**Remote control tracked slope mower**

**Who needs it**
- Councils, contractors and orchards that mow banks too steep to walk. They order from our grounds-care catalogue and service the machine themselves.
- The operator stands clear, up to 40 m away, and steers by radio.

**What it must do**
- Climb, descend and cross grass slopes of 35 degrees without tipping or running away.
- Cut a strip 550 mm wide, within 5 mm.
- Set the cutting height by radio, from 35 mm or lower to 110 mm or higher.
- Travel at 3.5 km/h or faster, with 1,500 W for travel.
- Work on petrol alone, with no stops to recharge.

**Limits**
- At most 1,050 mm long, 950 mm wide (garden gates) and 600 mm high (low branches).
- At most 180 kg, for a light trailer.

**Must fit**
- The petrol engine that our dealers stock: 9 hp at 3,100 rpm, crankshaft 22.2 mm by 80 mm, three bolts on a 203 mm circle.
- Our 24 V chargers.

**Safety and surroundings**
- Outdoors, in wet grass, dust and flying cuttings.
- A stop button on the machine, or loss of the radio signal, stops tracks and blade.
- Pass the thrown-object and blade-stopping tests of EN ISO 5395.

**Making**
- 400 a year.
- We are a sheet-metal and welding shop. This volume doesn't carry press tools or permanent moulds, and fitters assemble with hand tools and a hoist.

**Design reasoning**

Places are in mm: x to the rear, y from the middle, z up from the ground.

## What the slope asks

I size the drive for 40 degrees, to keep a margin over 35. At 162 kg the pull is 162 × 9.81 × sin 40° = 1,022 N, or 511 N a track. The track's cords run 105 mm from the sprocket's axis, so each sprocket needs 54 N m, and about 60 N m with rolling drag.

## Design decisions

1. **The engine rides on the cutting deck.** The blade then sits on the crankshaft. An engine fixed to the chassis would need a belt that stays in line while the deck moves 101 mm. The price is a lift for about 50 kg.

2. **The blade runs below the body.** The tip circle is 548 mm, but there are only 534 mm between the side plates. The tips sweep through shallow bays 5 mm under the track beams. A body wide enough for the whole deck would be about 50 mm wider and leave more grass uncut beside each pass.

3. **The sprocket stands high, so each track is a triangle.** The motor is 116 mm across, with its axis 60 mm above the sprocket's. A sprocket at idler height, z 110, would put it at z 112 to 228, in the raised deck's space. At z 277 it clears the deck.

4. **Each track has a 750 W, 24 V gearmotor.** At 3,000 rpm it gives 2.4 N m; through 30:1 at 85 % that is 61 N m, against 60. Turning on 35 degrees adds about 20 N m (0.7 × 1,302 N × 0.612 m / (4 × 0.72 m) × 0.105 m) at plain rubber's grip of 0.7, within the 90 N m peak. The spikes grip harder: at 1.0 turning adds 29 N m, and the sum of 89 N m is so near the peak that it must be tested. The 6 N m spring brake holds 180 N m at the sprocket. A 4 mm motor plate, welded inside the side plate and to the rail's end, spreads the pull of a sprocket that overhangs by 90 mm.

5. **Narrow wheels run between the track's guide lugs.** Two 160 mm idlers and a 136 mm roller a side each turn on two sealed 6005 bearings and a fixed 20 mm axle. The idlers slide 45 mm in slots to tension the track. M10 rods set them and M12 bolts clamp them. Wheels and the 11-tooth sprockets are ductile iron.

6. **Four parallel arms keep the deck level.** Each arm is 166 mm long. A 43.4 degree swing takes the blade from 128 to 27 mm.
   - Deck up: 50 × 9.81 × 0.162 = 79 N m needed. Two 1,500 N actuators on a 72 mm lever give 216 N m.
   - Deck down: 45 N m needed on the level and 76 N m with the nose 35 degrees down; 152 N m given on a 51 mm lever.
   - A cross tube ties the front cranks, and tie rods work the rear ones. The actuators' screws lock themselves.

7. **The frame is folded and welded S235.** The side plates are 3 mm. A channel rail closes to a box against each, and corner plates lead its twist into the front cross member. Track beams are 4 mm, with gussets to the body. A 30 mm square tube behind the deck keeps them from splaying.

8. **A generator feeds the tracks.** Two 12 V, 15 Ah batteries hold 360 Wh, only 14 minutes at 1,500 W. So a belt from the crankshaft turns a 1,500 W generator at 3,100 × 80 / 56 = 4,430 rpm.

9. **The batteries stand in the nose.** With the deck up I estimate the centre of mass at x 9, z 259. The machine then tips backwards at atan((291 − 9) / 259) = 47 degrees. In the rear box the 8.8 kg of batteries would move it 40 mm back, and the angle would fall to about 43.

10. **Steel guards the sides and rear, rubber and chains the front.** Skirts and rear wall end 6 mm below the blade. Grass must enter at the front, so a slit EPDM flap hangs there. Rubber alone is weak against thrown stones, so 22 chains of 6 mm steel hang before it, welded to the flap's strip. They swing 80 mm long, and the blade stays 103 mm from where they swing. The blade is 42CrMo4, 50 × 4 mm. Two M5 screws help to drive it and shear on a stone.

11. **One button stops tracks, blade and lift.** Its two contacts in series feed the contactor, lifts, drivers, brake releases and ignition relay. With them open, springs brake the tracks and blade and the ignition is earthed. The receiver has a fail-safe, and its aerial stands outside the steel box. On a slope the operator's eye alone won't do. Before the machine can tip, at an angle that the tipping tests must set, a tilt sensor on the control board stops engine and blade through the ignition relay. It lets the tracks only creep back on the batteries, the way they came. Braking the tracks there could tip the machine or strand it.

12. **Leads follow the frame or loop.** The 16 mm² battery leads run in three clips low on the right side plate. Motor looms leave the rear box through high grommets. Leads to the deck are clamped where they leave the box and loop under the generator's cover, since the deck moves 101 mm down and 70 mm forward.

## Making 400 a year

- **Frame, deck, lid, covers:** laser and press brake, so holes and tabs need no tools of their own. The frame and deck are welded, then all are powder coated.
- **Hood:** 2 mm sheet, rolled to an 800 mm radius with a folded nose.
- **Idlers, rollers, sprockets:** sand cast, which needs only patterns, then turned.
- **Axles, spacers, pins, pulleys, blade boss:** turned from C45 bar.
- **Blade:** laser, two bent wings, hardened, ground to balance.
- **Flaps:** one steel-rule die.
- **Bought:** engine, generator, gearmotors, actuators, tracks with spikes, chain, bearings, batteries, switchgear.

## Assembly and service

1. Weld the chassis, deck, cranks and hood, and the chains to the front flap's strip; coat them, and work the chains loose.
2. Fit clips, main fuse and batteries.
3. Build the wheels with bearings and spacers, lift them into the beams from below, and add axles and tensioners.
4. Screw on the gearmotors and key on the sprockets.
5. Fit cranks, actuators and tie rods, then pin on the deck.
6. Lower in the engine and generator; fit pulleys, belt, boss, belt guard and blade from below.
7. Fit out and close the rear box.
8. Lever on the tracks with the idlers slid in; tension them.
9. Lower on the hood.

For service, ten screws free the hood and six the box lid. The blade comes off downwards with one centre bolt and two shear screws.

## Check against the brief

- **35 degree slope:** drive torque met by calculation: 911 N / 2 × 0.105 m = 48 N m, and about 6 for drag, against 61. Estimated tipping angles are 47 degrees backwards, 52 forwards and 54 sideways. Grip and tipping to be tested. At the 0.7 used for turning, grip is 0.7 × 1,302 = 911 N, no more than the pull at 35 degrees, so each track carries 64 steel spikes, which reach 8 mm beyond the tread's crown and mark the turf. At a grip of 1.0 turning then adds 29 N m instead of 20, and 60 + 29 = 89 N m is too near the 90 N m peak to pass on a guess: turning must be tested with the spikes in. So must hard stops while backing downhill, since from a grip of 282 / 259 = 1.09 the machine tips backwards instead of sliding.
- **Cut 550 ± 5 mm:** met, 548 mm.
- **Height 35 to 110 mm:** met, 27 to 128 mm.
- **3.5 km/h:** met, 0.66 m a turn × 100 rpm = 4.0 km/h.
- **1,500 W for travel:** met at the motors, 2 × 750 W, but at full load only while the batteries last.
- **Petrol alone:** missed at full load, else to be tested. At full load the motors draw 76 A and the regulator gives 55 A, so the batteries supply the rest, for 43 minutes at best. Generator and regulator must give 76 A plus the controls' share; the belt, the engine's load and the room under the generator's cover have to be worked out again.
- **Length:** met, about 930 mm, or 950 with the front idlers fully out.
- **Width and height:** met, 860 and 544 mm.
- **180 kg:** estimated at about 162 kg with spikes and chains, but without the larger generator; to be weighed with it.
- **Engine:** met in size: 9 hp at 3,100 rpm, crankshaft 22.2 by 80 mm, three bolts on 203 mm. The dealers must say whether theirs has the model's 24 V starter and flywheel brake.
- **24 V charger:** the voltage fits; its plug, current and suitability for lead batteries must be asked of the buyer.
- **40 m radio range, stopping on signal loss:** to be tested.
- **Stop button:** met in the circuit; stopping times to be tested.
- **EN ISO 5395:** to be tested. The front, with only rubber and chains, is still the weak place for thrown stones.
- **400 a year, no press tools or permanent moulds:** met; casting needs patterns, and the flaps a simple steel-rule die.
- **Hand tools and a hoist:** not shown for bearings, bushes and clinch nuts, which are pressed in; hand presses for them have to be worked out.
- **Wet grass, dust and cuttings:** not shown. The rear box has foam seals and filtered grilles, but gearmotors, actuators and generator have no protection class yet. Each must get one, and the box a spray and dust test.

Trade-offs I accept:
- The tracks stand 156 mm outside the cut on each side, so a strip by a wall stays uncut.
- The engine's tank holds about 0.6 litre, so refuelling is frequent.
- There is no obstacle sensor; the operator must watch the ground and judge the slope. The tilt sensor helps only once its angle is set.

Not accepted but open: the engine's lubrication on long 35 degree passes still needs a test, and its maker's limit for steady running. If that is under 35 degrees, the buyer must be asked for another engine.

The model below doesn't have the larger generator yet. That holds up its release, because the brief allows no stops to recharge. So do the engine's limit on slopes and, for safety, the tests of grip, turning, tipping and thrown stones.

design.py (build123d, millimetres) builds the pieces and their assembly, and ends with product, the parts list, where each made piece names the folder of its shop programs. Its other words: bodies: what moves as one, the first standing still; joins: how the copies of a body hold; joints: a tree, each at 0 in the pose drawn; loops: pins that close a linkage; couples: gears, screws, belts and cables; rolls: how it runs on the floor; cables: drawn only; order: each copy with the way it comes from, and how far; show: about six seconds of the product at work; along: threaded on before the wire is fixed; yearly: how many are made in a year; spec: the ratings, loads, sizes and flows of such a product; drives: what moves each axis. Part 1 of 5:

FILE: design.py
"""Remote control tracked slope mower: 550 cut, 9 hp petrol engine on a lifting deck, electric track drives.

x runs to the rear, y to the machine's right, z up from the ground. Sizes in y are from the middle, for either side.
"""
import functools
import math

from build123d import *


LEFT, RIGHT = -1, 1
SIDES = (LEFT, RIGHT)
THIN, PLATE, BEAM_T, LUG_T = 2, 3, 4, 6  # sheet thicknesses; each is bent to an inner radius of one thickness
M3_HOLE, M4_HOLE, M5_HOLE, M6_HOLE, M8_HOLE, M10_HOLE, M12_HOLE = 3.2, 4.5, 5.5, 6.6, 9, 11, 13
CLINCH_M4_HOLE, CLINCH_M6_HOLE, CLINCH_M8_HOLE, STANDOFF_HOLE, STUD_HOLE, BIG_STUD_HOLE = 5.4, 8.7, 10.5, 4.2, 4, 6

# Body
BODY_Y = 270  # outer face of a side plate
INSIDE_Y = BODY_Y - PLATE
NOSE_X, TAIL_X, NOSE_BOTTOM = -424, 486, 282
HOOD_CENTRE, HOOD_R = (25, -259), 800
HOOD_FRONT, HOOD_REAR = 32.5, 6.2  # where the roll starts and ends, in degrees from upright
TOP_SLOPE, TOP_LENGTH = 1, 432  # the top edge rises to the rear
FLANGE_LENGTH, FLANGE_WIDTH, FLANGE_LIP = 334, 25, 22
FRONT_WINDOW = [(-395, 347, 6), (-395, 394, 10), (-155, 491, 6), (-141, 467, 14), (-113, 463, 6), (-113, 316, 6), (-358, 316, 5), (-367, 341, 18)]
UPPER_WINDOW = [(-72, 423, 8), (-72, 495, 12), (-48, 501, 10), (-42, 516, 4), (46, 516, 4), (101, 415, 8), (73, 372, 9)]
LOWER_WINDOW = [(-70, 330, 4), (-70, 383, 9), (74, 316, 2), (-50, 316, 3), (-54, 328, 8)]
REAR_WINDOW = [(121, 511, 20), (272, 511, 9), (287, 393, 23), (144, 456, 24)]
SPARE_HOLE, STARTER_HOLE = (-350, 283, 14), (2, 527, 7)  # x, z, diameter
HOOD_SCREW_R, HOOD_SCREW_ANGLES = 789, (29.7, 19.3, 8.6)
NOSE_SCREW_X, NOSE_SCREW_Z = -412, (304, 380)
FAN_AT, SOCKET_AT, SOCKET_HOLE, SOCKET_PITCH = (400, 396), (378, 485), 24.5, 42
OUTLET_SLOTS = 14  # air outlet in the right side plate
TAB, TAB_PLAY = 20, 0.2
RAIL_X, RAIL_Y, RAIL_H, RAIL_TAB_X = (-358, 92), 237.5, 40, -82
CROSS_X, CROSS_FLOOR, CROSS_TAB = (-395, -289), 273, (-375, 294)
CROSS_WALLS, CROSS_WALL_Y, CROSS_LAP_X = (340, 368), 155, -336  # tops of its front and rear wall; its floor laps under the rails
CORNER_TOP, CORNER_Y, CORNER_REAR = 312, 160, -340
REAR_TIE, REAR_TIE_AT = (30, 2), (330, 180)  # square tube between the side plates, behind the deck
FRONT_GUSSET_X, REAR_GUSSET_X = -210, 68

# Hood
HOOD_Y, HOOD_RETURN, RIB_WIDTH = 266.5, 27, 20  # skin and ribs have half a millimetre to each side plate
LAMP_Y, LAMP_Z, LAMP_HOLE, LAMP_D, LAMP_DEPTH, LAMP_BOLT_X = 140, 338, 78, 72, 26, -409
# Vents: y, distance along the hood from the nose, corner radius
MIDDLE_VENTS = [[(-31, 27, 8), (31, 27, 8), (34, 65, 8), (-34, 65, 8)],
                [(-41, 113, 8), (41, 113, 8), (45, 151, 8), (-45, 151, 8)],
                [(-50, 198, 8), (50, 198, 8), (54, 237, 8), (-54, 237, 8)]]
SIDE_VENTS = [[(71, 25, 3), (152, 79, 4), (155, 114, 3), (75, 72, 5)],
              [(80, 118, 8), (180, 168, 5), (186, 215, 3), (84, 164, 8)],
              [(91, 200, 8), (224, 270, 5), (232, 339, 3), (95, 246, 8)]]
MESH_T, MESH_Y, MESH_PITCH, MESH_EYE = 0.8, (61, 63, 245), 10, 4.4

# Rear box
BOX_X, BOX_FLOOR, BOX_FRONT_TOP, BOX_REAR_TOP = (280, 480), 282, 537, 445
LID_SCREW_Y, LID_FRONT_SCREW_Z, LID_REAR_SCREW_Z = (-228, 0, 228), 530, 436
LID_KNEE, LID_SLOPE, LID_Y = (368, 543), 38, 266
SEAL_WIDTH, SIDE_SEAL, REAR_SEAL = 15, (5, 3.5), (3, 2)  # foam under the lid's edges, and behind its rear skirt and the batteries: free and fitted thickness
GROMMET_Y, GROMMET_Z = 238, 494
DECK_GROMMET, BATTERY_GROMMET = (96, 312), (246, 304)  # y and z, low in the front wall
CLAMP_REACH, CLAMP_ANGLE = 30, 37  # from a grommet to the screw of its loom clamp, inward and down
BOX_LOOM_D, DECK_LOOM_D, GENERATOR_LEAD_D, LEADS_D, LEADS_AT = 25, 18, 12, 11, (-92, 257.5, 433)  # inside the ties
TIE_AT, TIE_TILT, TIE_D = (211, -238, 484), 22, 26
PANEL_HOLE, PANEL_DOWN = 22.5, 98  # switches on the lid's slope
STOP_Y, KEY_Y, START_Y, AERIAL_Y = 0, -110, 110, 200
TRAY_X, TRAY_Y, TRAY_Z, TRAY_ROOF_Y, TRAY_TAB_SCREW = 359, 184, 458, 112, (100, 420)  # the tray's front face, and the underside of its roof
TRAY_FOOT, TRAY_TOP, TRAY_SCREW_Y, TRAY_SCREW_X, TRAY_SLIDE = 34, 32, (50, 150), 381, 4
BOARD_T, BOARD_Z, BOARD_INSET, BOARD_CORNER, STANDOFF_L = 1.6, 372, 5, 3, 10
DRIVER_BOARD, DRIVER_Y, CONTROL_BOARD = (96, 110), 127, (148, 110)
# Plugs on the boards, from the middle, seen from the rear with y up
DRIVER_PLUGS = {"supply": (0, 45), "motor": (-2, 10), "brake": (39, 12), "signals": (0, -47)}
CONTROL_PLUGS = {"supply": (-58, 45), "key": (-24, 45), "stop": (0, 45), "left lift": (26, 45), "right lift": (52, 45), "ignition": (62, -7), "starter": (64, 15), "contactor": (40, -6),
                 "lamps": (-62, 2), "fan": (-62, -20), "left driver": (-48, -47), "start": (-20, -47), "receiver": (20, -47), "right driver": (48, -47)}
CONTACTOR_AT, SOLENOID_AT, REGULATOR_AT, FOOT_PITCH = (322, 165), (322, -165), (402, 226), 56  # on the box's floor
CONTROL_FUSE_AT, STUD_PITCH, FUSE_TABS = (343, 148), 46, 28  # on top of the tray
FUSE_BLOCK_AT, FUSE_BLOCK_PITCH, FUSE_PITCH, FUSE_STUDS_APART = (334, 58), 80, 20, 30  # on the tray's roof
MINUS_BAR_AT, MINUS_BAR_PITCH, MINUS_STUDS = (297, 0), 196, (80, 40, 10, -20, -50, -80)  # the shunt lies between its first two studs

# Batteries. They stand in the nose, where their weight keeps the tracks down on a climb of 40 degrees
BATTERY, POST_INSET, POST_H = (98, 151, 95), 14, 6
PAD_WIDTH, PAD_T, PAD_SQUEEZE = 20, 10, 3  # foam over and beside the batteries takes up their tolerance
PAD_GAP = PAD_T - PAD_SQUEEZE
STRAP_X, STRAP_WIDTH, STRAP_SCREW_Y, STRAP_END = -316, 32, 174, 185
FUSE_AT = (-376, 198)  # on the right corner plate
P_CLIP_X, P_CLIP_Z, P_CLIP_D, P_CLIP_REACH, P_CLIP_T = (-110, 35, 185), 259, 17, 19, 2  # they hold the battery leads under the right rail

# Running gear
TRACK_Y, TRACK_WIDTH, TRACK_LINKS = 360, 140, 32
CARCASS, CORD, TREAD, TREAD_CROWN, GUIDE_H, GUIDE_GAP = 14, 10, 16, 8, 20, 28
TREAD_LUG = [(-16, 6), (12, 6), (12, 20), (26, 30), (26, 54), (16, 58), (12, 70), (-20, 70), (-20, 46), (-10, 38), (-16, 27)]  # along and across the track, at its foot
SIPES, SIPE, CENTRE_GROOVE = (16, 25, 34, 43), (1.6, 4.5), 2  # across the track; a sipe's width and depth
SPIKE_AT, SPIKE = (12, 49), (8, 5, 8)  # along and across the track; diameters of foot and tip, and how far it reaches beyond the tread's crown; the lug is 4 lower there
BEAM_X, BEAM_TOP, BEAM_BOTTOM, BEAM_INSIDE = -24, 150, 78, 72
BEAM_PLATE_HALF, BEAM_HALF, BEAM_END_R = 312, 350, 32
IDLER_OUT, IDLER_Z, IDLER_D, ROLLER_Z, ROLLER_D = {-1: 297, 1: 315}, 110, 160, 98, 136  # front and rear axle, from the beam's middle
OUTER_SLOT = (250, 320)
INNER_SLOT = (275, 320)  # it stops the rear idler clear of the sprocket
WHEEL_SLOT, ROLLER_SLOT_LENGTH, IDLER_SLOT_FROM = 38, 144, 188
RIM_WIDTH, RIM_DEPTH, HUB_D, HUB_WIDTH = 26, 7, 62, 52
BEARING, BEARING_PRESS, BEARING_SHOULDER = (25, 47, 12), 0.02, 42  # 6005-2RS, in a seat of N7
CHEEK_OUT = BEAM_INSIDE / 2 + BEAM_T  # from the track's middle to a cheek's outer face
AXLE_D, AXLE_HOLE, AXLE_THREAD, AXLE_DRILL = 20, 20.6, 28, 34
AXLE_L = 2 * CHEEK_OUT - 2  # it ends inside the cheeks, so that its bolts clamp yokes, cheeks and spacers together
WHEEL_PLAY, BEARING_PLAY = 0.8, 0.2  # two spacers between the cheeks before the bolts are tightened, and a wheel between their flanges
SPACER_L, SPACER_D, SPACER_BORE, SPACER_FLANGE = (BEAM_INSIDE - WHEEL_PLAY) / 2, BEARING[0] - 0.02, 20.25, 30
YOKE_TAB, ROD_OFF, ROD_PITCH, TENSION_ROD_L, TENSION_LUG_AT = 32, 14, 1.5, 110, 208
SPROCKET_AT, SPROCKET_SEAT, SPROCKET_TIP, SPROCKET_TEETH, SPROCKET_TURN = (170, 277), 95, 106, 11, -5
SPROCKET_RIM, SPROCKET_WEB, SPROCKET_HUB, SPROCKET_RECESS = 22, 12, (50, 36, 14), (32, 7)  # hub: diameter, inboard, outboard
SHAFT_D, HUB_PLAY = 25, 0.04
MOTOR_OFFSET, MOTOR_D, MOTOR_L, MOTOR_FLANGE, GEAR_RATIO = 60, 116, 97, 130, 30
MOTOR_SCREWS = [(-61, 0), (61, 0), (-35, -50), (35, -50)]  # about the output shaft
MOTOR_PLATE_T, MOTOR_PLATE_DROP, MOTOR_PLATE_BORE = BEAM_T, 82, MOTOR_D + 3  # its lower edge is measured from the output shaft
MOTOR_PLATE_NOTCH = (48, 46)  # width, and depth below the output shaft; it leaves the rear P-clip on the side plate
SPROCKET_Z = TRACK_Y - BODY_Y
SHAFT_SHOULDER, SHAFT_SEAT = SPROCKET_Z - SPROCKET_HUB[1], SPROCKET_Z + SPROCKET_HUB[2] - SPROCKET_RECESS[1]

# Lift
PIVOT_X, PIVOT_Z = (-308, -12), 296
CRANK_Y = 236  # outer face of a crank
CRANK_PIN, CRANK_TUBE, ARM_LENGTH, ARM_DROP = (4, 72), (-38, 97), 166, 13  # from the pivot
ARM_END = (ARM_LENGTH * math.cos(math.radians(ARM_DROP)), -ARM_LENGTH * math.sin(math.radians(ARM_DROP)))
CROSS_TUBE = (20, 4, 526)  # diameter, wall, length
EAR_Y, EAR_FOOT = 261, 41
PIN_D, PIN_HOLE, PIN_HEAD, CLIP_GROOVE, CLIP_T, END_PLAY = 11.95, 12.5, 24, 9, 1.1, 0.8
ACTUATOR_Y, ACTUATOR_OUT, ACTUATOR_STROKE, ACTUATOR_TILT, ACTUATOR_EYE = 246.5, 200, 50, 7.5, 17
LUG_LAP, CLIP_TURN = 24, 255
SMALL_PIN_HOLE = 8.5
FORK_GAP = EAR_Y - BEAM_T - CRANK_Y
SLEEVE_L = FORK_GAP + BEAM_T + 0.3  # it passes through the ear and stands proud of it
BUSH_PRESS = 0.04  # over its reamed seat of H7
SLEEVE_D, SLEEVE_BORE, EYE_PLAY = 12, 8.2, 0.2  # in the eye of the actuator's rod
CRANK_SWING, ACTUATOR_SWING = 43.4, 6.2  # over the whole stroke, which lowers the blade from 128 to 27

# Deck
DECK_X, DECK_Y, DECK_TOP, DECK_SKIRT, DECK_LIP = (-347, 292), 247, 228, 122, 34  # skirts and rear wall end 6 below the blade
FLAP_T, FLAP_Y, FLAP_BOTTOM, FLAP_SLITS, SLIT = 4, 243, 124, (-92, 14, 120), 2
STRIP_H, FLAP_SCREW_Z, FLAP_SCREW_PITCH, FLAP_SCREWS = 26, 211, 45, 11
CHAIN_WIRE, CHAIN_LINK, CHAIN_WIDTH, CHAIN_LINKS, CHAIN_Z = 6, 18.5, 20.4, 5, 206  # the top link's middle is at that height, on the front flap's strip
REAR_FLAP_SCREW_Z = 192  # the rear flap trails below the rear wall
ENGINE_X, ENGINE_PCD, ENGINE_SPIGOT, CRANK_D, CRANK_L = -10, 203, 62, 22.2, 80  # a vertical 7/8 inch shaft to SAE J609
CRANK_THREAD, CRANK_PITCH, CRANK_TAPPED = 9.525, 25.4 / 24, 38  # 3/8-24 UNF in its end
BED_X, BED_Y, BED_FLANGES, BED_CLAMP_Z = (-132, 84), 218, (28, 36), 278  # the engine's bed keeps the deck's modes above the crank's 52 Hz
EXHAUST_AT, EXHAUST_D = (-180, 126), 22  # from the crankshaft; the tail pipe blows out under the deck
CUT, BLADE_WIDTH, BLADE_T, BLADE_Z = 550, 50, 4, 128
WING, WING_ANGLE, WING_RADIUS, WING_SPAN, BEVEL_FROM, BEVEL_ANGLE = 24, 30, 10, (150, 228), 165, 25  # the wings stay inside the skirts
PILOT_HOLE, PILOT_D, PILOT_L, PILOT_FLANGE, PILOT_RECESS, SHEAR_SCREW_X = 22.25, 22.18, 16, (30, 4), (15, 10), 20.5
GUARD_R, GUARD_TOP = 281, 141  # bays for the blade's flat tips, 5 under the track beams
PULLEY_TOP, PULLEY_L, BELT_DROP, PULLEY_HUB, BOSS_D = 6, 30, 15, 38, 52  # from the deck's top
GENERATOR_D, GENERATOR_SCREW, GENERATOR_SLIDE, GENERATOR_FOOT = 20, (26, 86), 20, 10  # shaft; it slides on slotted feet
BELT_GUARD_X, BELT_GUARD_Y, BELT_GUARD_DEPTH, BELT_GUARD_SCREW_X, BELT_GUARD_SCREW_Y = (-84, 278), 56, 54, (-68, 268), 67
COVER_X, COVER_Y, COVER_TOP, COVER_GAP, COVER_SCREW_X, COVER_SCREW_Y = (120, 272), 128, 434, 72, (142, 256), 141
BRAKE_SOLENOID_AT, BRAKE_SOLENOID = (-30, -178), (38, 84)  # diameter and length

# Fan
FAN_S = 92  # side of the square frame
FAN_T = 25  # depth of the frame
FAN_P = 82.5  # pitch of the four screw holes
FAN_HOLE = 4.3  # screw hole
FAN_FL = 4  # thickness of each of the two flanges
FAN_BORE = 88.2  # air duct's inner diameter
FAN_HUB = 37  # rotor hub's diameter
FAN_BLADES = 7  # blades
FAN_ARMS = 4  # struts that hold the motor
FAN_ARM = 3  # depth of the struts
FAN_WIRE = 1.4  # lead's outer diameter

# Stop button
EMERGENCY_STOP_D = 22  # threaded body in the hole
EMERGENCY_STOP_COLLAR = 29.5  # collar diameter
EMERGENCY_STOP_COLLAR_H = 11  # collar height
EMERGENCY_STOP_HEAD = 30  # mushroom head diameter
EMERGENCY_STOP_HEAD_H = 19  # head height
EMERGENCY_STOP_RISE = 39  # head's top above the panel
EMERGENCY_STOP_TRAVEL = 5  # travel to the latch
EMERGENCY_STOP_PANEL = 2  # panel thickness that it is drawn for
EMERGENCY_STOP_MAX_PANEL = 5  # thickest panel
EMERGENCY_STOP_NUT = 29  # fixing ring diameter
EMERGENCY_STOP_NUT_H = 6  # fixing ring height
EMERGENCY_STOP_DEEP = 47  # depth behind the panel's front
EMERGENCY_STOP_BLOCK_W = 10  # width of one contact block
EMERGENCY_STOP_BLOCK_L = 38  # length of the contact blocks
EMERGENCY_STOP_BLOCKS = 2  # contact blocks side by side
EMERGENCY_STOP_SCREW = 5.5  # head of a terminal screw, turned from behind

# Key switch
KEY_BEZEL, KEY_RIM, KEY_BARREL, KEY_DEPTH, KEY_TABS = 30, 6, 22, 32, 5

# Start button
PANEL_PUSH_BUTTON_BARREL = 22  # barrel thread, major diameter
PANEL_PUSH_BUTTON_HEAD = 25  # head diameter
PANEL_PUSH_BUTTON_HEAD_H = 2.2  # head height
PANEL_PUSH_BUTTON_BUTTON = 17  # button diameter
PANEL_PUSH_BUTTON_RAISE = 0.3  # how far the button stands above the head
PANEL_PUSH_BUTTON_TRAVEL = 3  # button travel
PANEL_PUSH_BUTTON_THREAD_L = 16  # threaded length behind the panel's front
PANEL_PUSH_BUTTON_DEPTH = 30  # depth behind the panel's front, without the tabs
PANEL_PUSH_BUTTON_TABS = [[-5.5, 0], [0, 0], [5.5, 0]]  # tabs' places, x and y
PANEL_PUSH_BUTTON_TAB_L = 7  # tab length
PANEL_PUSH_BUTTON_NUT = 25  # nut across flats
PANEL_PUSH_BUTTON_PANEL = 2  # panel thickness for which the nut is drawn

# Flanged bush
FLANGED_BUSH_COMPOSITE_BORE = 12  # shaft diameter
FLANGED_BUSH_COMPOSITE_OD = 14  # housing bore
FLANGED_BUSH_COMPOSITE_L = 7  # length in all, flange included
FLANGED_BUSH_COMPOSITE_FLANGE = 20  # flange diameter
FLANGED_BUSH_COMPOSITE_WALL = 1.0  # wall and flange thickness
FLANGED_BUSH_COMPOSITE_CH = 0.6  # length of the 20 degree lead-in outside

# Rod end
ROD_END_FEMALE_D = 8  # bore in the ball (H7)
ROD_END_FEMALE_TH = 8  # thread
ROD_END_FEMALE_B = 12  # ball width
ROD_END_FEMALE_C = 9  # eye width
ROD_END_FEMALE_HEAD = 22  # eye diameter
ROD_END_FEMALE_BALL = 15.88  # ball diameter
ROD_END_FEMALE_H = 36  # ball's centre to the end of the shank
ROD_END_FEMALE_TL = 16  # thread length
ROD_END_FEMALE_NECK = 12.5  # shank diameter
ROD_END_FEMALE_AF = 14  # hexagon across flats
ROD_END_FEMALE_HEX = 5  # hexagon length

# Grommets: panel hole, bore, flange
GROMMET, SMALL_GROMMET = (30, 24, 37), (22, 17, 28)

# Axle bolt
FLANGE_BOLT_D = 12  # thread, major diameter
FLANGE_BOLT_L = 25  # length under the flange
FLANGE_BOLT_PITCH = 1.75  # thread pitch, coarse
FLANGE_BOLT_S = 16  # across flats
FLANGE_BOLT_K = 11.5  # head height with the flange
FLANGE_BOLT_DC = 26.6  # flange diameter
FLANGE_BOLT_EDGE = 1.8  # flange thickness at its edge

# R-clip
R_CLIP_D = 2  # wire diameter
R_CLIP_L = 41  # length overall
R_CLIP_PIN = 8  # diameter of the pin that the drawn clip sits on

# Clevis pin
CLEVIS_PIN_D = 8  # shank diameter, h11
CLEVIS_PIN_L = 32  # length under the head
CLEVIS_PIN_HEAD = 14  # head diameter
CLEVIS_PIN_K = 3  # head height
CLEVIS_PIN_HOLE = 2  # cross hole: the nominal size of its split pin
CLEVIS_PIN_END = 3.5  # from the cross hole's axis to the pin's end, at least
CLEVIS_PIN_CHAMFER = 2  # length of the end's chamfer, at most
CLEVIS_PIN_EDGE = 1  # chamfer of the head

# Generator belt, XPZ 637
V_BELT_W = 9.7  # width across the top
V_BELT_H = 8  # height
V_BELT_PITCH_H = 2  # pitch line below the top
V_BELT_ANGLE = 34  # angle between the flanks, as it lies in these pulleys
V_BELT_D1 = 80  # pitch diameter of pulley 1
V_BELT_D2 = 56  # pitch diameter of pulley 2
V_BELT_C = 211.3  # distance between the pulleys' axes

# Parallel keys: width, height, length over the round ends, depth in the shaft, depth in the hub
SPROCKET_KEY, GENERATOR_KEY = (8, 7, 40, 4, 3.3), (6, 6, 25, 3.5, 2.8)  # DIN 6885
CRANK_KEY = (4.76, 4.76, 25.4, 2.65, 2.25)  # 3/16 inch square, SAE J609

GENERATOR_X = ENGINE_X + V_BELT_C
UP = (Align.CENTER, Align.CENTER, Align.MIN)
DOWN = (Align.CENTER, Align.CENTER, Align.MAX)


# ---------------------------------------------------------------- sketches and places

def polar(r, degrees, centre=(0, 0)):
    return (centre[0] + r * math.cos(math.radians(degrees)), centre[1] + r * math.sin(math.radians(degrees)))


def rounded(corners, bows=None):
    """A face through corners (u, v) or (u, v, radius). bows: a point on each edge that is an arc, by the edge's number."""
    with BuildSketch() as face:
        with BuildLine():
            for k, (a, b) in enumerate(zip(corners, corners[1:] + corners[:1])):
                if bows and k in bows:
                    ThreePointArc(a[:2], bows[k], b[:2])
                else:
                    Line(a[:2], b[:2])
        make_face()
        for radius in sorted({corner[2] for corner in corners if corner[2:] and corner[2]}):
            fillet([v for v in face.vertices() if any(c[2:] == (radius,) and math.dist(c[:2], (v.X, v.Y)) < 1e-4 for c in corners)], radius)
    return face.sketch


def folded(path, t, radius=None):
    """The section of a folded sheet. path runs along one face, and the metal lies to its left."""
    points = [Vector(*p) for p in path]
    ways = [(b - a).normalized() for a, b in zip(points, points[1:])]
    near, far, r = [], [], radius or t
    for k, p in enumerate(points):
        a, b = ways[max(k - 1, 0)], ways[min(k, len(ways) - 1)]
        q = p + Vector(-a.Y - b.Y, a.X + b.X) * (t / (1 + a.dot(b)))
        turn = a.cross(b).Z
        radii = (0, 0) if abs(turn) < 1e-6 else (r + t, r) if turn > 0 else (r, r + t)
        near.append((p.X, p.Y, radii[0]))
        far.append((q.X, q.Y, radii[1]))
    return rounded(near + far[::-1])


def round_wheels(wheels):
    """For circles (u, v, r) listed anticlockwise: the angle of the outward normal on the run that leaves each."""
    return [math.degrees(math.atan2(b[1] - a[1], b[0] - a[0]) - math.acos((a[2] - b[2]) / math.dist(a[:2], b[:2]))) for a, b in zip(wheels, wheels[1:] + wheels[:1])]


def wrapped(wheels, off=0):
    """The face inside a band that is drawn taut round circles (u, v, r)."""
    normals, corners, bows = round_wheels(wheels), [], {}
    for k, (u, v, r) in enumerate(wheels):
        sweep_angle = (normals[k] - normals[k - 1]) % 360
        bows[2 * k] = polar(r + off, normals[k - 1] + sweep_angle / 2, (u, v))
        corners += [polar(r + off, normals[k - 1], (u, v)), polar(r + off, normals[k], (u, v))]
    return rounded(corners, bows)


def turned(profile):
    """The half section (r, z) or (r, z, radius) of a round piece."""
    return Plane.XZ * rounded(profile)


def at(x, y, z, way=(0, 0, 1), along=None):
    """A place whose z points along way, and its x along along."""
    return Plane((x, y, z), x_dir=along or ((0, 1, 0) if abs(way[0]) > 0.5 else (1, 0, 0)), z_dir=way).location


def outward(side, x, y, z, turn=None):
    """A place on one side whose z points outward; its y is up, or its x is turned that far up from the rear."""
    along = (-side, 0, 0) if turn is None else (math.cos(math.radians(turn)), 0, math.sin(math.radians(turn)))
    return at(x, side * y, z, (0, side, 0), along)


def inward(side, x, y, z):
    return at(x, side * y, z, (0, -side, 0))


def on_hood(angle, r=HOOD_R):
    return polar(r, 90 + angle, HOOD_CENTRE)


def nose_corner(depth=0):
    """Where the hood's straight run meets the nose, at that depth under the skin."""
    x, z = on_hood(HOOD_FRONT, HOOD_R - depth)
    return (NOSE_X + depth, z - (x - NOSE_X - depth) * math.tan(math.radians(HOOD_FRONT)))


def hood_plane(run):
    """The plane that touches the hood that far from the nose; its x lies across the machine."""
    angle = HOOD_FRONT - math.degrees((run - math.dist(nose_corner(), on_hood(HOOD_FRONT))) / HOOD_R)
    (x, z), (nx, nz) = on_hood(angle), polar(1, 90 + angle)
    return Plane((x, 0, z), x_dir=(0, -1, 0), z_dir=(nx, 0, nz))


def on_top(along, down=0):
    """A point by the side plate's top edge, measured from the hood's end."""
    return polar(down, TOP_SLOPE - 90, polar(along, TOP_SLOPE, on_hood(HOOD_REAR)))


def on_panel(y):
    """A place on the lid's slope."""
    (x, z), (nx, nz) = polar(PANEL_DOWN, -LID_SLOPE, LID_KNEE), polar(1, 90 - LID_SLOPE)
    return at(x, y, z, (nx, 0, nz), (0, 1, 0))


HOOD_SCREWS = [on_hood(a, HOOD_SCREW_R) for a in HOOD_SCREW_ANGLES]
NOSE_SCREWS = [(NOSE_SCREW_X, z) for z in NOSE_SCREW_Z]
VENTS = MIDDLE_VENTS + [[(side * y, run, r) for y, run, r in vent] for vent in SIDE_VENTS for side in SIDES]
FAN_SCREWS = [(FAN_AT[0] + a * FAN_P / 2, FAN_AT[1] + b * FAN_P / 2) for a in (-1, 1) for b in (-1, 1)]
SOCKET_SCREWS = [(SOCKET_AT[0] + a * SOCKET_PITCH / 2, SOCKET_AT[1]) for a in (-1, 1)]
FLAP_SCREW_Y = [(k - (FLAP_SCREWS - 1) / 2) * FLAP_SCREW_PITCH for k in range(FLAP_SCREWS)]
CHAIN_Y = [y + a * FLAP_SCREW_PITCH / 4 for y in FLAP_SCREW_Y for a in (-1, 1)]  # two to a screw, clear of its head
ENGINE_BOLTS = [polar(ENGINE_PCD / 2, a) for a in (60, 180, 300)]
GENERATOR_BOLTS = [(a * GENERATOR_SCREW[0], b * GENERATOR_SCREW[1]) for a in (-1, 1) for b in (-1, 1)]
GUARD_SCREWS = [(x, side * BELT_GUARD_SCREW_Y) for x in BELT_GUARD_SCREW_X for side in SIDES]
COVER_SCREWS = [(x, side * COVER_SCREW_Y) for x in COVER_SCREW_X for side in SIDES]
SOLENOID_SCREWS = [(BRAKE_SOLENOID_AT[0], BRAKE_SOLENOID_AT[1] + a * FOOT_PITCH / 2) for a in (-1, 1)]
BOX_FEET = [(x + a * FOOT_PITCH / 2, y) for x, y in (CONTACTOR_AT, SOLENOID_AT, REGULATOR_AT) for a in (-1, 1)]
TRAY_SCREWS = [(TRAY_SCREW_X, side * y) for side in SIDES for y in TRAY_SCREW_Y]
TAB_SCREWS = [(side * TRAY_TAB_SCREW[0], TRAY_TAB_SCREW[1]) for side in SIDES]
FUSE_STUDS = [(x, y + a * pitch / 2) for (x, y), pitch in ((CONTROL_FUSE_AT, STUD_PITCH), (FUSE_BLOCK_AT, FUSE_BLOCK_PITCH), (MINUS_BAR_AT, MINUS_BAR_PITCH)) for a in (-1, 1)]
FUSE_SCREWS = [(FUSE_AT[0], FUSE_AT[1] + a * FOOT_PITCH / 2) for a in (-1, 1)]
P_CLIP_STUDS = [(x, P_CLIP_Z - P_CLIP_REACH) for x in P_CLIP_X]
LOW_GROMMETS = [*((side * DECK_GROMMET[0], DECK_GROMMET[1]) for side in SIDES), BATTERY_GROMMET]
BOARDS = [(-DRIVER_Y, DRIVER_BOARD), (DRIVER_Y, DRIVER_BOARD), (0, CONTROL_BOARD)]
BOARD_SCREWS = [(y + a * (w / 2 - BOARD_INSET), BOARD_Z + b * (h / 2 - BOARD_INSET)) for y, (w, h) in BOARDS for a in (-1, 1) for b in (-1, 1)]
SHELF = CROSS_FLOOR + PLATE
BATTERY_X, BATTERY_TOP = CROSS_X[0] + PLATE + BATTERY[0] / 2, SHELF + BATTERY[2]
RECEIVER_AT = (TRAY_X - 15, -148, TRAY_Z + THIN)
ACTUATOR_PIN = polar(ACTUATOR_OUT, -ACTUATOR_TILT, (PIVOT_X[0] + CRANK_PIN[0], PIVOT_Z + CRANK_PIN[1]))
RAIL_TOP = PIVOT_Z + RAIL_H / 2
HANGER_X, HANGER_Z = [x + ARM_END[0] for x in PIVOT_X], PIVOT_Z + ARM_END[1]
HANGER_Y = CRANK_Y - LUG_T - FLANGED_BUSH_COMPOSITE_WALL - END_PLAY  # outer face of a hanger
BAY_HALF = math.sqrt((GUARD_R + PLATE) ** 2 - DECK_Y ** 2)
IDLER_X = {end: BEAM_X + end * out for end, out in IDLER_OUT.items()}
TRACK_WHEELS = [*((x, IDLER_Z, IDLER_D / 2) for x in IDLER_X.values()), (*SPROCKET_AT, SPROCKET_SEAT)]


# ---------------------------------------------------------------- chassis

def side_plate(side):
    """The outer face lies on y = 0. The left one takes the fan and the charging socket, the right one lets the air out."""
    sheet = Plane.XZ.offset(0 if side == RIGHT else -PLATE)
    bend, relief, end = 2 * PLATE, 3 * PLATE, PLATE + FLANGE_LENGTH
    edge = [(NOSE_X, NOSE_BOTTOM, 6), (*nose_corner(), 4), on_hood(HOOD_FRONT), on_top(0), on_top(0, relief), on_top(PLATE, relief), on_top(PLATE, bend),
            on_top(end, bend), on_top(end, relief), on_top(end + PLATE, relief), on_top(end + PLATE), (*on_top(TOP_LENGTH), 25),
            (TAIL_X, 455, 30), (TAIL_X, 303, 25), (358, 228, 20), (358, BEAM_TOP - BEAM_T, 6),
            (-222, BEAM_TOP - BEAM_T, 4), (-222, 234, 12), (-250, 263, 35), (-406, 263, 25)]
    with BuildPart() as plate:
        with BuildSketch(sheet):
            add(rounded(edge, {2: on_hood((HOOD_FRONT + HOOD_REAR) / 2)}))
            add(rounded(FRONT_WINDOW, {1: (-280, 456)}), mode=Mode.SUBTRACT)
            add(rounded(UPPER_WINDOW, {5: (85, 395), 6: (0, 408)}), mode=Mode.SUBTRACT)
            add(rounded(LOWER_WINDOW, {1: (0, 364)}), mode=Mode.SUBTRACT)
            add(rounded(REAR_WINDOW), mode=Mode.SUBTRACT)
            holes = [(HOOD_SCREWS + NOSE_SCREWS, M6_HOLE), ([SPARE_HOLE[:2]], SPARE_HOLE[2]),
                     ([(x, PIVOT_Z) for x in PIVOT_X], PIN_HOLE), ([(SPROCKET_AT[0], SPROCKET_AT[1] + MOTOR_OFFSET)], MOTOR_D + 0.6),
                     ([(SPROCKET_AT[0] + u, SPROCKET_AT[1] + v) for u, v in MOTOR_SCREWS], M8_HOLE), (FAN_SCREWS, M4_HOLE)]
            if side == LEFT:
                holes += [([FAN_AT], FAN_BORE - 2), (SOCKET_SCREWS, M4_HOLE), ([SOCKET_AT], SOCKET_HOLE)]
            else:
                holes += [(P_CLIP_STUDS, BIG_STUD_HOLE)]
            for places, d in holes:
                with Locations(*places):
                    Circle(d / 2, mode=Mode.SUBTRACT)
            if side == RIGHT:
                with Locations(FAN_AT), PolarLocations(32, OUTLET_SLOTS):
                    SlotOverall(28, 5, mode=Mode.SUBTRACT)
            # slots for the tabs of the rail, the corner plate and the cross member
            with Locations(*[(RAIL_TAB_X, PIVOT_Z + a * (RAIL_H - PLATE) / 2) for a in (-1, 1)], (CROSS_TAB[0], CORNER_TOP - PLATE / 2)):
                Rectangle(TAB + 2 * TAB_PLAY, PLATE + 2 * TAB_PLAY, mode=Mode.SUBTRACT)
            with Locations((CROSS_X[0] + PLATE / 2, CROSS_TAB[1])):
                Rectangle(PLATE + 2 * TAB_PLAY, TAB - 4 + 2 * TAB_PLAY, mode=Mode.SUBTRACT)
        extrude(amount=PLATE)
        # top flange with its return lip
        (x, z), (ux, uz) = on_top(PLATE), polar(1, TOP_SLOPE)
        path = [(0, -bend - 1), (0, 0), (-side * FLANGE_WIDTH, 0), (-side * FLANGE_WIDTH, -FLANGE_LIP)]
        extrude(Plane((x, 0, z), x_dir=(0, 1, 0), z_dir=(ux, 0, uz)) * folded(path[::side], PLATE), amount=FLANGE_LENGTH, dir=(ux, 0, uz))
        with Locations(at(STARTER_HOLE[0], 0, STARTER_HOLE[1], (0, 1, 0))):
            Cylinder(STARTER_HOLE[2] / 2, 3 * PLATE, mode=Mode.SUBTRACT)
    return plate.part


def make_left_side_plate():
    return side_plate(LEFT)


def make_right_side_plate():
    return side_plate(RIGHT)


def make_side_rail():
    """A channel that closes to a box against the side plate. Its web's back lies on y = 0, and it opens to +y."""
    depth = INSIDE_Y - RAIL_Y
    with BuildPart() as rail:
        extrude(Plane.YZ.offset(RAIL_X[0]) * folded([(depth, RAIL_H / 2), (0, RAIL_H / 2), (0, -RAIL_H / 2), (depth, -RAIL_H / 2)], PLATE), amount=RAIL_X[1] - RAIL_X[0], dir=(1, 0, 0))
        with Locations(*[(RAIL_TAB_X, depth + PLATE / 2, a * (RAIL_H - PLATE) / 2) for a in (-1, 1)]):
            Box(TAB, PLATE, PLATE)
        with BuildSketch(Plane.XZ), Locations(*[(x, 0) for x in PIVOT_X]):
            Circle(PIN_HOLE / 2)
        extrude(amount=-PLATE, mode=Mode.SUBTRACT)
    return rail.part


def make_cross_member():
    """A trough that carries the batteries; its rear wall keeps the engine's heat off them."""
    (front, rear), (front_top, rear_top) = CROSS_X, CROSS_WALLS
    with BuildPart() as member:
        extrude(Plane.XZ * folded([(front, front_top), (front, CROSS_FLOOR), (rear, CROSS_FLOOR), (rear, rear_top)], PLATE), amount=CROSS_WALL_Y, both=True)
        extrude(Plane.XZ * folded([(front, front_top), (front, CROSS_FLOOR), (CROSS_LAP_X, CROSS_FLOOR)], PLATE), amount=INSIDE_Y, both=True)
        with Locations((CROSS_LAP_X, 0, CROSS_FLOOR)):  # seats for the strap's feet
            Box(rear - 3 * PLATE - CROSS_LAP_X, 2 * STRAP_END, PLATE, align=(Align.MIN, Align.CENTER, Align.MIN))
        for side in SIDES:
            extrude(Plane.YZ.offset(front) * rounded([(side * CORNER_Y, front_top), (side * INSIDE_Y, front_top), (side * INSIDE_Y, CORNER_TOP + PLATE)]), amount=PLATE, dir=(1, 0, 0), mode=Mode.SUBTRACT)
            with Locations((front + PLATE / 2, side * (INSIDE_Y + PLATE / 2), CROSS_TAB[1])):
                Box(PLATE, PLATE, TAB - 4)
        with Locations(*[(STRAP_X, side * STRAP_SCREW_Y) for side in SIDES]):
            Hole(CLINCH_M6_HOLE / 2)
    return member.part


def make_corner_plate():
    """Welded to the end of the rail, the cross member and the side plate, it leads the rail's twist into the cross member."""
    front = CROSS_X[0] + PLATE
    with BuildPart() as plate:
        with BuildSketch():
            add(rounded([(front, CORNER_Y), (CORNER_REAR, CORNER_Y, 10), (CORNER_REAR, RAIL_Y), (RAIL_X[0], RAIL_Y), (RAIL_X[0], INSIDE_Y), (front, INSIDE_Y)]))
            with Locations((CROSS_TAB[0], INSIDE_Y + PLATE / 2)):
                Rectangle(TAB, PLATE)
            with Locations(*FUSE_SCREWS):
                Circle(2, mode=Mode.SUBTRACT)  # M4
        extrude(amount=PLATE / 2, both=True)
    return plate.part


def make_rear_tie():
    """It keeps the track beams from splaying."""
    side, wall = REAR_TIE
    with BuildPart() as tie:
        with BuildSketch():
            RectangleRounded(side, side, 2 * wall)
            RectangleRounded(side - 2 * wall, side - 2 * wall, wall, mode=Mode.SUBTRACT)
        extrude(amount=INSIDE_Y, both=True)
    return tie.part


def make_motor_plate():
    """About the output shaft. Welded inside a side plate and to the rail's end, it takes the gearmotor's screws and spreads the track's overhung pull."""
    half, (width, depth) = SPROCKET_AT[0] - RAIL_X[1], MOTOR_PLATE_NOTCH
    with BuildPart() as plate:
        with BuildSketch():
            add(rounded([(-half, -MOTOR_PLATE_DROP, 15), (half, -MOTOR_PLATE_DROP, 15), (half, MOTOR_OFFSET, 4), (-half, MOTOR_OFFSET, 4)]))
            with Locations((0, MOTOR_OFFSET)):
                Circle(MOTOR_PLATE_BORE / 2, mode=Mode.SUBTRACT)
            RectangleRounded(width, 2 * depth, 3, mode=Mode.SUBTRACT)
            with Locations(*MOTOR_SCREWS):
                Circle(M8_HOLE / 2, mode=Mode.SUBTRACT)
        extrude(amount=MOTOR_PLATE_T / 2, both=True)
    return plate.part


def cheek_outline(top, slot):
    """Side of a track beam about its middle: round ends, a slot for each end axle and a hole for the roller's."""
    shoulder = BEAM_BOTTOM + 2 * BEAM_END_R
    half = [(BEAM_HALF - BEAM_END_R, BEAM_BOTTOM), (BEAM_HALF - BEAM_END_R, shoulder), (BEAM_PLATE_HALF, shoulder), (BEAM_PLATE_HALF, top)][:4 if top > shoulder else 2]
    corners = half + [(-u, v) for u, v in half[::-1]]
    with BuildSketch() as cheek:
        add(rounded(corners, {0: (BEAM_HALF, shoulder - BEAM_END_R), len(corners) - 2: (-BEAM_HALF, shoulder - BEAM_END_R)}))
        with Locations(*[(a * sum(slot) / 2, IDLER_Z) for a in (-1, 1)]):
            SlotCenterToCenter(slot[1] - slot[0], AXLE_HOLE, mode=Mode.SUBTRACT)
        with Locations((0, ROLLER_Z)):
            Circle(AXLE_HOLE / 2, mode=Mode.SUBTRACT)
    return cheek.sketch


def make_track_beam():
    """Top plate and outer cheek in one fold, about the track's middle; +y is outward."""
    with BuildPart() as beam:
        extrude(Plane.YZ * folded([(CHEEK_OUT, BEAM_TOP - 3 * BEAM_T), (CHEEK_OUT, BEAM_TOP), (BODY_Y - TRACK_Y, BEAM_TOP)], BEAM_T), amount=BEAM_PLATE_HALF, both=True)
        extrude(Plane.XZ.offset(-CHEEK_OUT) * cheek_outline(BEAM_TOP - 2 * BEAM_T, OUTER_SLOT), amount=BEAM_T, dir=(0, -1, 0))
        with BuildSketch(Plane.XY.offset(BEAM_TOP)):
            SlotOverall(ROLLER_SLOT_LENGTH, WHEEL_SLOT)
            with Locations((-BEAM_PLATE_HALF, 0), (BEAM_PLATE_HALF, 0)):
                SlotOverall(2 * (BEAM_PLATE_HALF - IDLER_SLOT_FROM), WHEEL_SLOT)
        extrude(amount=-BEAM_T, mode=Mode.SUBTRACT)
    return beam.part


def make_inner_cheek():
    with BuildPart() as cheek:
        extrude(cheek_outline(BEAM_TOP - BEAM_T, INNER_SLOT), amount=BEAM_T, dir=(0, 0, 1))
    return cheek.part


def make_front_gusset():
    """Cut back where the track's upper run passes it."""
    with BuildPart() as gusset:
        extrude(rounded([(0, 0), (64, 0), (64, 6, 2), (10, 72, 30), (8, 164, 2), (0, 164)]), amount=LUG_T, dir=(0, 0, 1))
    return gusset.part


def make_rear_gusset():
    with BuildPart() as gusset:
        extrude(rounded([(0, 0), (64, 0), (64, 6, 2), (8, 164, 2), (0, 164)]), amount=LUG_T, dir=(0, 0, 1))
    return gusset.part


def make_tension_lug():
    with BuildPart() as lug:
        with BuildSketch():
            add(rounded([(0, -15), (27, -15, 3), (27, 15, 3), (0, 15)]))
            with Locations((ROD_OFF, 0)):
                Circle(M10_HOLE / 2, mode=Mode.SUBTRACT)
        extrude(amount=LUG_T)
    return lug.part


def actuator_lug(lap):
    foot = RAIL_TOP - ACTUATOR_PIN[1] - lap
    with BuildPart() as lug:
        with BuildSketch():
            add(rounded([(-11, foot), (28, foot), polar(11, 35), (-11, 0)], {2: (0, 11)}))
            Circle(SMALL_PIN_HOLE / 2, mode=Mode.SUBTRACT)
        extrude(amount=BEAM_T)
    return lug.part


def make_outer_actuator_lug():
    """It stands on the rail."""
    return actuator_lug(0)


def make_inner_actuator_lug():
    """It laps the rail's web."""
    return actuator_lug(LUG_LAP)


def make_rear_box():
    front, rear = BOX_X
    with BuildPart() as box:
        extrude(Plane.XZ * folded([(front, BOX_FRONT_TOP), (front, BOX_FLOOR), (rear - 37, BOX_FLOOR), (rear, BOX_FLOOR + 24), (rear, BOX_REAR_TOP)], THIN), amount=INSIDE_Y, both=True)
        with BuildSketch(Plane.YZ.offset(front)):
            with Locations(*[(y, LID_FRONT_SCREW_Z) for y in LID_SCREW_Y]):
                Circle(CLINCH_M4_HOLE / 2)
            with Locations(*[(side * GROMMET_Y, GROMMET_Z) for side in SIDES]):
                Circle(GROMMET[0] / 2)
            with Locations(*LOW_GROMMETS):
                Circle(SMALL_GROMMET[0] / 2)
            clamps = [polar(CLAMP_REACH, 180 + CLAMP_ANGLE, (GROMMET_Y, GROMMET_Z)), polar(CLAMP_REACH, 180, DECK_GROMMET)]
            with Locations(*[(side * y, z) for y, z in clamps for side in SIDES]):
                Circle(M4_HOLE / 2)
            with Locations(*TAB_SCREWS):
                Circle(M6_HOLE / 2)
        extrude(amount=THIN, mode=Mode.SUBTRACT)
        with BuildSketch(Plane.YZ.offset(rear)), Locations(*[(y, LID_REAR_SCREW_Z) for y in LID_SCREW_Y]):
            Circle(CLINCH_M4_HOLE / 2)
        extrude(amount=-THIN, mode=Mode.SUBTRACT)
        with BuildSketch(Plane.XY.offset(BOX_FLOOR)):
            with Locations(*BOX_FEET):
                Circle(M6_HOLE / 2)
            with Locations(*TRAY_SCREWS):
                SlotCenterToCenter(TRAY_SLIDE, M6_HOLE)  # the tray is drawn against the front wall
            with Locations(*[(rear - 55, side * (INSIDE_Y - 10)) for side in SIDES]):
                Circle(3)  # drains
        extrude(amount=THIN, mode=Mode.SUBTRACT)
    return box.part


def make_box_lid():
    front, rear = BOX_X[0] - THIN, BOX_X[1] + REAR_SEAL[1] + THIN
    eave = LID_KNEE[1] - (rear - LID_KNEE[0]) * math.tan(math.radians(LID_SLOPE))
    with BuildPart() as lid:
        extrude(Plane.XZ * folded([(rear, LID_REAR_SCREW_Z - 9), (rear, eave), LID_KNEE, (front, LID_KNEE[1]), (front, LID_FRONT_SCREW_Z - 8)], THIN), amount=LID_Y, both=True)
        with Locations(*[at(x, y, z, (1, 0, 0)) for y in LID_SCREW_Y for x, z in ((front, LID_FRONT_SCREW_Z), (rear, LID_REAR_SCREW_Z))]):
            Cylinder(M4_HOLE / 2, 3 * THIN, mode=Mode.SUBTRACT)
        with Locations(*[on_panel(y) for y in (STOP_Y, KEY_Y, START_Y)]):
            Cylinder(PANEL_HOLE / 2, 3 * THIN, mode=Mode.SUBTRACT)
        with Locations(on_panel(AERIAL_Y)):
            Cylinder(M6_HOLE / 2, 3 * THIN, mode=Mode.SUBTRACT)
    return lid.part


def ledge_line(rear):
    """The top of a ledge, from the box's front wall over the lid's knee and down its slope."""
    down = THIN + SIDE_SEAL[1]
    x, z = LID_KNEE[0] - down * math.tan(math.radians(LID_SLOPE / 2)), LID_KNEE[1] - down
    return [(BOX_X[0] + THIN + 0.5, z), (x, z), (rear, z - (rear - x) * math.tan(math.radians(LID_SLOPE)))]


def make_lid_ledge():
    """Welded to a side plate under the lid's edge; water runs down it and out over the rear wall."""
    with BuildPart() as ledge:
        extrude(Plane.XZ * folded(ledge_line(BOX_X[1])[::-1], THIN), amount=SEAL_WIDTH / 2, both=True)
    return ledge.part


def make_side_seal():
    with BuildPart() as seal:
        extrude(Plane.XZ * folded(ledge_line(BOX_X[1] - 3), SIDE_SEAL[0], 2 * THIN), amount=SEAL_WIDTH / 2, both=True)
    return seal.part


def make_rear_seal():
    with BuildPart() as seal:
        Box(2 * LID_Y, SEAL_WIDTH, REAR_SEAL[0], align=UP)
        with Locations(*[(y, 0) for y in LID_SCREW_Y]):
            Hole(M6_HOLE / 2)
    return seal.part


# ---------------------------------------------------------------- hood

def vent_plane(vent):
    """A vent's plane on the hood, and its corners in that plane."""
    middle = (min(c[1] for c in vent) + max(c[1] for c in vent)) / 2
    return hood_plane(middle), [(-y, HOOD_R * math.sin((run - middle) / HOOD_R), r) for y, run, r in vent]


def make_hood():
    middle, back = (HOOD_FRONT + HOOD_REAR) / 2, NOSE_X + HOOD_RETURN
    section = [(back, NOSE_BOTTOM), (NOSE_X, NOSE_BOTTOM, 2 * THIN), (*nose_corner(), 2 * THIN), on_hood(HOOD_FRONT), on_hood(HOOD_REAR),
               on_hood(HOOD_REAR, HOOD_R - THIN), on_hood(HOOD_FRONT, HOOD_R - THIN), (*nose_corner(THIN), THIN), (NOSE_X + THIN, NOSE_BOTTOM + THIN, THIN), (back, NOSE_BOTTOM + THIN)]
    with BuildPart() as hood:
        extrude(Plane.XZ * rounded(section, {3: on_hood(middle), 5: on_hood(middle, HOOD_R - THIN)}), amount=HOOD_Y, both=True)
        for vent in VENTS:
            plane, corners = vent_plane(vent)
            extrude(plane * rounded(corners), amount=10, both=True, mode=Mode.SUBTRACT)
        with Locations(*[at(NOSE_X, side * LAMP_Y, LAMP_Z, (1, 0, 0)) for side in SIDES]):
            Cylinder(LAMP_HOLE / 2, 3 * THIN, mode=Mode.SUBTRACT)
        with Locations(*[(LAMP_BOLT_X, side * LAMP_Y, NOSE_BOTTOM) for side in SIDES]):
            Cylinder(M8_HOLE / 2, 3 * THIN, mode=Mode.SUBTRACT)
    return hood.part


def make_hood_rib():
    """Welded under each edge of the hood; it takes the five M6 screws of that side."""
    middle, end, depth, foot = (HOOD_FRONT + HOOD_REAR) / 2, HOOD_REAR + 0.5, THIN + RIB_WIDTH, NOSE_BOTTOM + 10
    inner_front = HOOD_FRONT - 1
    with BuildPart() as rib:
        with BuildSketch():
            add(rounded([(NOSE_X + THIN, foot, 2), (*nose_corner(THIN), 4), on_hood(HOOD_FRONT, HOOD_R - THIN), on_hood(end, HOOD_R - THIN), (*on_hood(end, HOOD_R - depth), 2),
                         on_hood(inner_front, HOOD_R - depth), (*nose_corner(depth), 6), (NOSE_X + depth, foot, 2)],
                        {2: on_hood(middle, HOOD_R - THIN), 4: on_hood(middle, HOOD_R - depth)}))
            with Locations(*HOOD_SCREWS, *NOSE_SCREWS):
                Circle(3, mode=Mode.SUBTRACT)  # M6
        extrude(amount=LUG_T)
    return rib.part

def vent_mesh(vents, y0, y1, rear):
    """Expanded metal under a row of vents."""
    front, outer, step, eyes = HOOD_FRONT + 0.2, HOOD_R - THIN, MESH_PITCH / 2, []
    section = [on_hood(front, outer), on_hood(rear, outer), on_hood(rear, outer - MESH_T), on_hood(front, outer - MESH_T)]
    for vent in vents:
        plane, corners = vent_plane(vent)
        opening = rounded(corners).face()
        box = opening.bounding_box()
        eyes += [plane.location * Location((i * step, j * step, -THIN)) for i in range(int(box.min.X / step), int(box.max.X / step) + 1)
                 for j in range(int(box.min.Y / step), int(box.max.Y / step) + 1) if (i + j) % 2 and opening.is_inside((i * step, j * step, 0))]
    with BuildPart() as mesh:
        extrude(Plane.XZ.offset(-y0) * rounded(section, {0: on_hood((front + rear) / 2, outer), 2: on_hood((front + rear) / 2, outer - MESH_T)}), amount=y1 - y0, dir=(0, 1, 0))
        with Locations(*eyes):
            Box(MESH_EYE, MESH_EYE, 9, rotation=(0, 0, 45), mode=Mode.SUBTRACT)
    return mesh.part


def make_middle_mesh():
    return vent_mesh(MIDDLE_VENTS, -MESH_Y[0], MESH_Y[0], HOOD_REAR + 9.5)


@functools.cache
def make_right_mesh():
    return vent_mesh(SIDE_VENTS, *MESH_Y[1:], HOOD_REAR + 2)


def make_left_mesh():
    return mirror(make_right_mesh(), about=Plane.XZ)


def make_headlight_housing():
    """The lamp looks along +z from its rim at z = 0, with its foot toward -y."""
    r, drop, bolt = LAMP_D / 2, LAMP_Z - NOSE_BOTTOM - THIN, NOSE_X - LAMP_BOLT_X
    with BuildPart() as housing:
        revolve(turned([(0, -LAMP_DEPTH), (r, -LAMP_DEPTH, 3), (r, 0, 1), (r - 3, 0), (r - 3, -16), (0, -16)]))
        with Locations((0, -(drop + r - 2) / 2, bolt)):
            Box(24, drop - r + 2, 16)
        with Locations(at(0, -drop, bolt, (0, 1, 0))):
            Cylinder(4, 18, align=UP, mode=Mode.SUBTRACT)  # M8
    return housing.part


def make_headlight_reflector():
    with BuildPart() as reflector:
        with Locations((0, 0, -16)):
            Cylinder(LAMP_D / 2 - 3, 13, align=UP)
        for places in (PolarLocations(21.5, 6, 30).locations, [Location()]):
            with Locations(*places), Locations((0, 0, -13)):
                Cone(3.5, 10, 10, align=UP, mode=Mode.SUBTRACT)
                Cylinder(2, 2, align=UP)  # LED
    return reflector.part


def make_headlight_lens():
    r = LAMP_D / 2 - 3
    with BuildPart() as lens:
        revolve(turned([(0, -3), (r, -3), (r, 0, 1), (0, 0)]))
    return lens.part


# ---------------------------------------------------------------- running gear

def track_stations():
    """A plane on the track's inner face at each link, z outward, with a pocket over the sprocket's third tooth."""
    normals, legs = round_wheels(TRACK_WHEELS), []
    for k, (x, z, r) in enumerate(TRACK_WHEELS):
        following = TRACK_WHEELS[(k + 1) % 3]
        legs.append((math.radians((normals[k] - normals[k - 1]) % 360) * (r + CORD), math.dist(polar(r, normals[k], (x, z)), polar(following[2], normals[k], following[:2]))))
    loop = sum(map(sum, legs))
    start = sum(map(sum, legs[:2])) + math.radians(SPROCKET_TURN + 2 * 360 / SPROCKET_TEETH - normals[1]) * (SPROCKET_SEAT + CORD)

    def station(run):
        run %= loop
        for k, ((x, z, r), (arc, straight)) in enumerate(zip(TRACK_WHEELS, legs)):
            if run <= arc + straight:
                angle = normals[k - 1] + math.degrees(min(run, arc) / (r + CORD))
                (px, pz), (nx, nz) = polar(max(run - arc, 0), angle + 90, polar(r, angle, (x, z))), polar(1, angle)
                return at(px, 0, pz, (nx, 0, nz), (-nz, 0, nx))
            run -= arc + straight
    return [station(start + k * loop / TRACK_LINKS) for k in range(TRACK_LINKS)]


def make_track():
    """Rubber on steel cords and core bars: two rows of tread lugs with steel spikes outside; two rows of guide lugs and the sprocket's pockets inside."""
    with BuildPart() as lug:
        extrude(Plane.XY.offset(CARCASS - 4) * rounded(TREAD_LUG), amount=TREAD + 4, taper=12)
        split(bisect_by=Plane((0, GUIDE_GAP, CARCASS + TREAD), z_dir=(0, -TREAD_CROWN, GUIDE_GAP - TRACK_WIDTH / 2)))  # it falls to the track's edge
        with Locations((-4, TRACK_WIDTH / 2 - 14, CARCASS + 5)):
            Box(14, 7, TREAD, align=UP, mode=Mode.SUBTRACT)
        with Locations(*[(0, y, CARCASS + TREAD - SIPE[1]) for y in SIPES]):
            Box(TRACK_WIDTH, *SIPE, align=UP, mode=Mode.SUBTRACT)
        with Locations((*SPIKE_AT, CARCASS + TREAD / 2)):
            Cone(SPIKE[0] / 2, SPIKE[1] / 2, TREAD / 2 + SPIKE[2], align=UP)  # spike
    with BuildPart() as guide:
        with BuildSketch(Plane.XY.offset(3)):
            Rectangle(32, 18)
        with BuildSketch(Plane.XY.offset(-GUIDE_H)), Locations((0, -2)):
            Rectangle(15, 10)
        loft(ruled=True)
    stations = track_stations()
    with BuildPart() as track:
        with BuildSketch(Plane.XZ):
            add(wrapped(TRACK_WHEELS, CARCASS))
            add(wrapped(TRACK_WHEELS), mode=Mode.SUBTRACT)
        extrude(amount=TRACK_WIDTH / 2, both=True)
        with BuildSketch(Plane.XZ):
            add(wrapped(TRACK_WHEELS, CARCASS + 1))
            add(wrapped(TRACK_WHEELS, CARCASS - 1), mode=Mode.SUBTRACT)
        extrude(amount=CENTRE_GROOVE / 2, both=True, mode=Mode.SUBTRACT)
        with Locations(*[place * Rot(0, 0, turn) * Pos(0, -0.5, 0) for place in stations for turn in (0, 180)]):
            add(lug.part)
        with Locations(*[place * Rot(0, 0, turn) * Pos(0, GUIDE_GAP / 2 + 9, 0) for place in stations for turn in (0, 180)]):
            add(guide.part)
        with Locations(*stations):
            Box(32, SPROCKET_RIM + 4, 2 * (SPROCKET_TIP - SPROCKET_SEAT + 1), mode=Mode.SUBTRACT)
        split(bisect_by=Plane.XY)  # flattened where it stands on the ground; the spikes that sink in are drawn only down to it
    return track.part
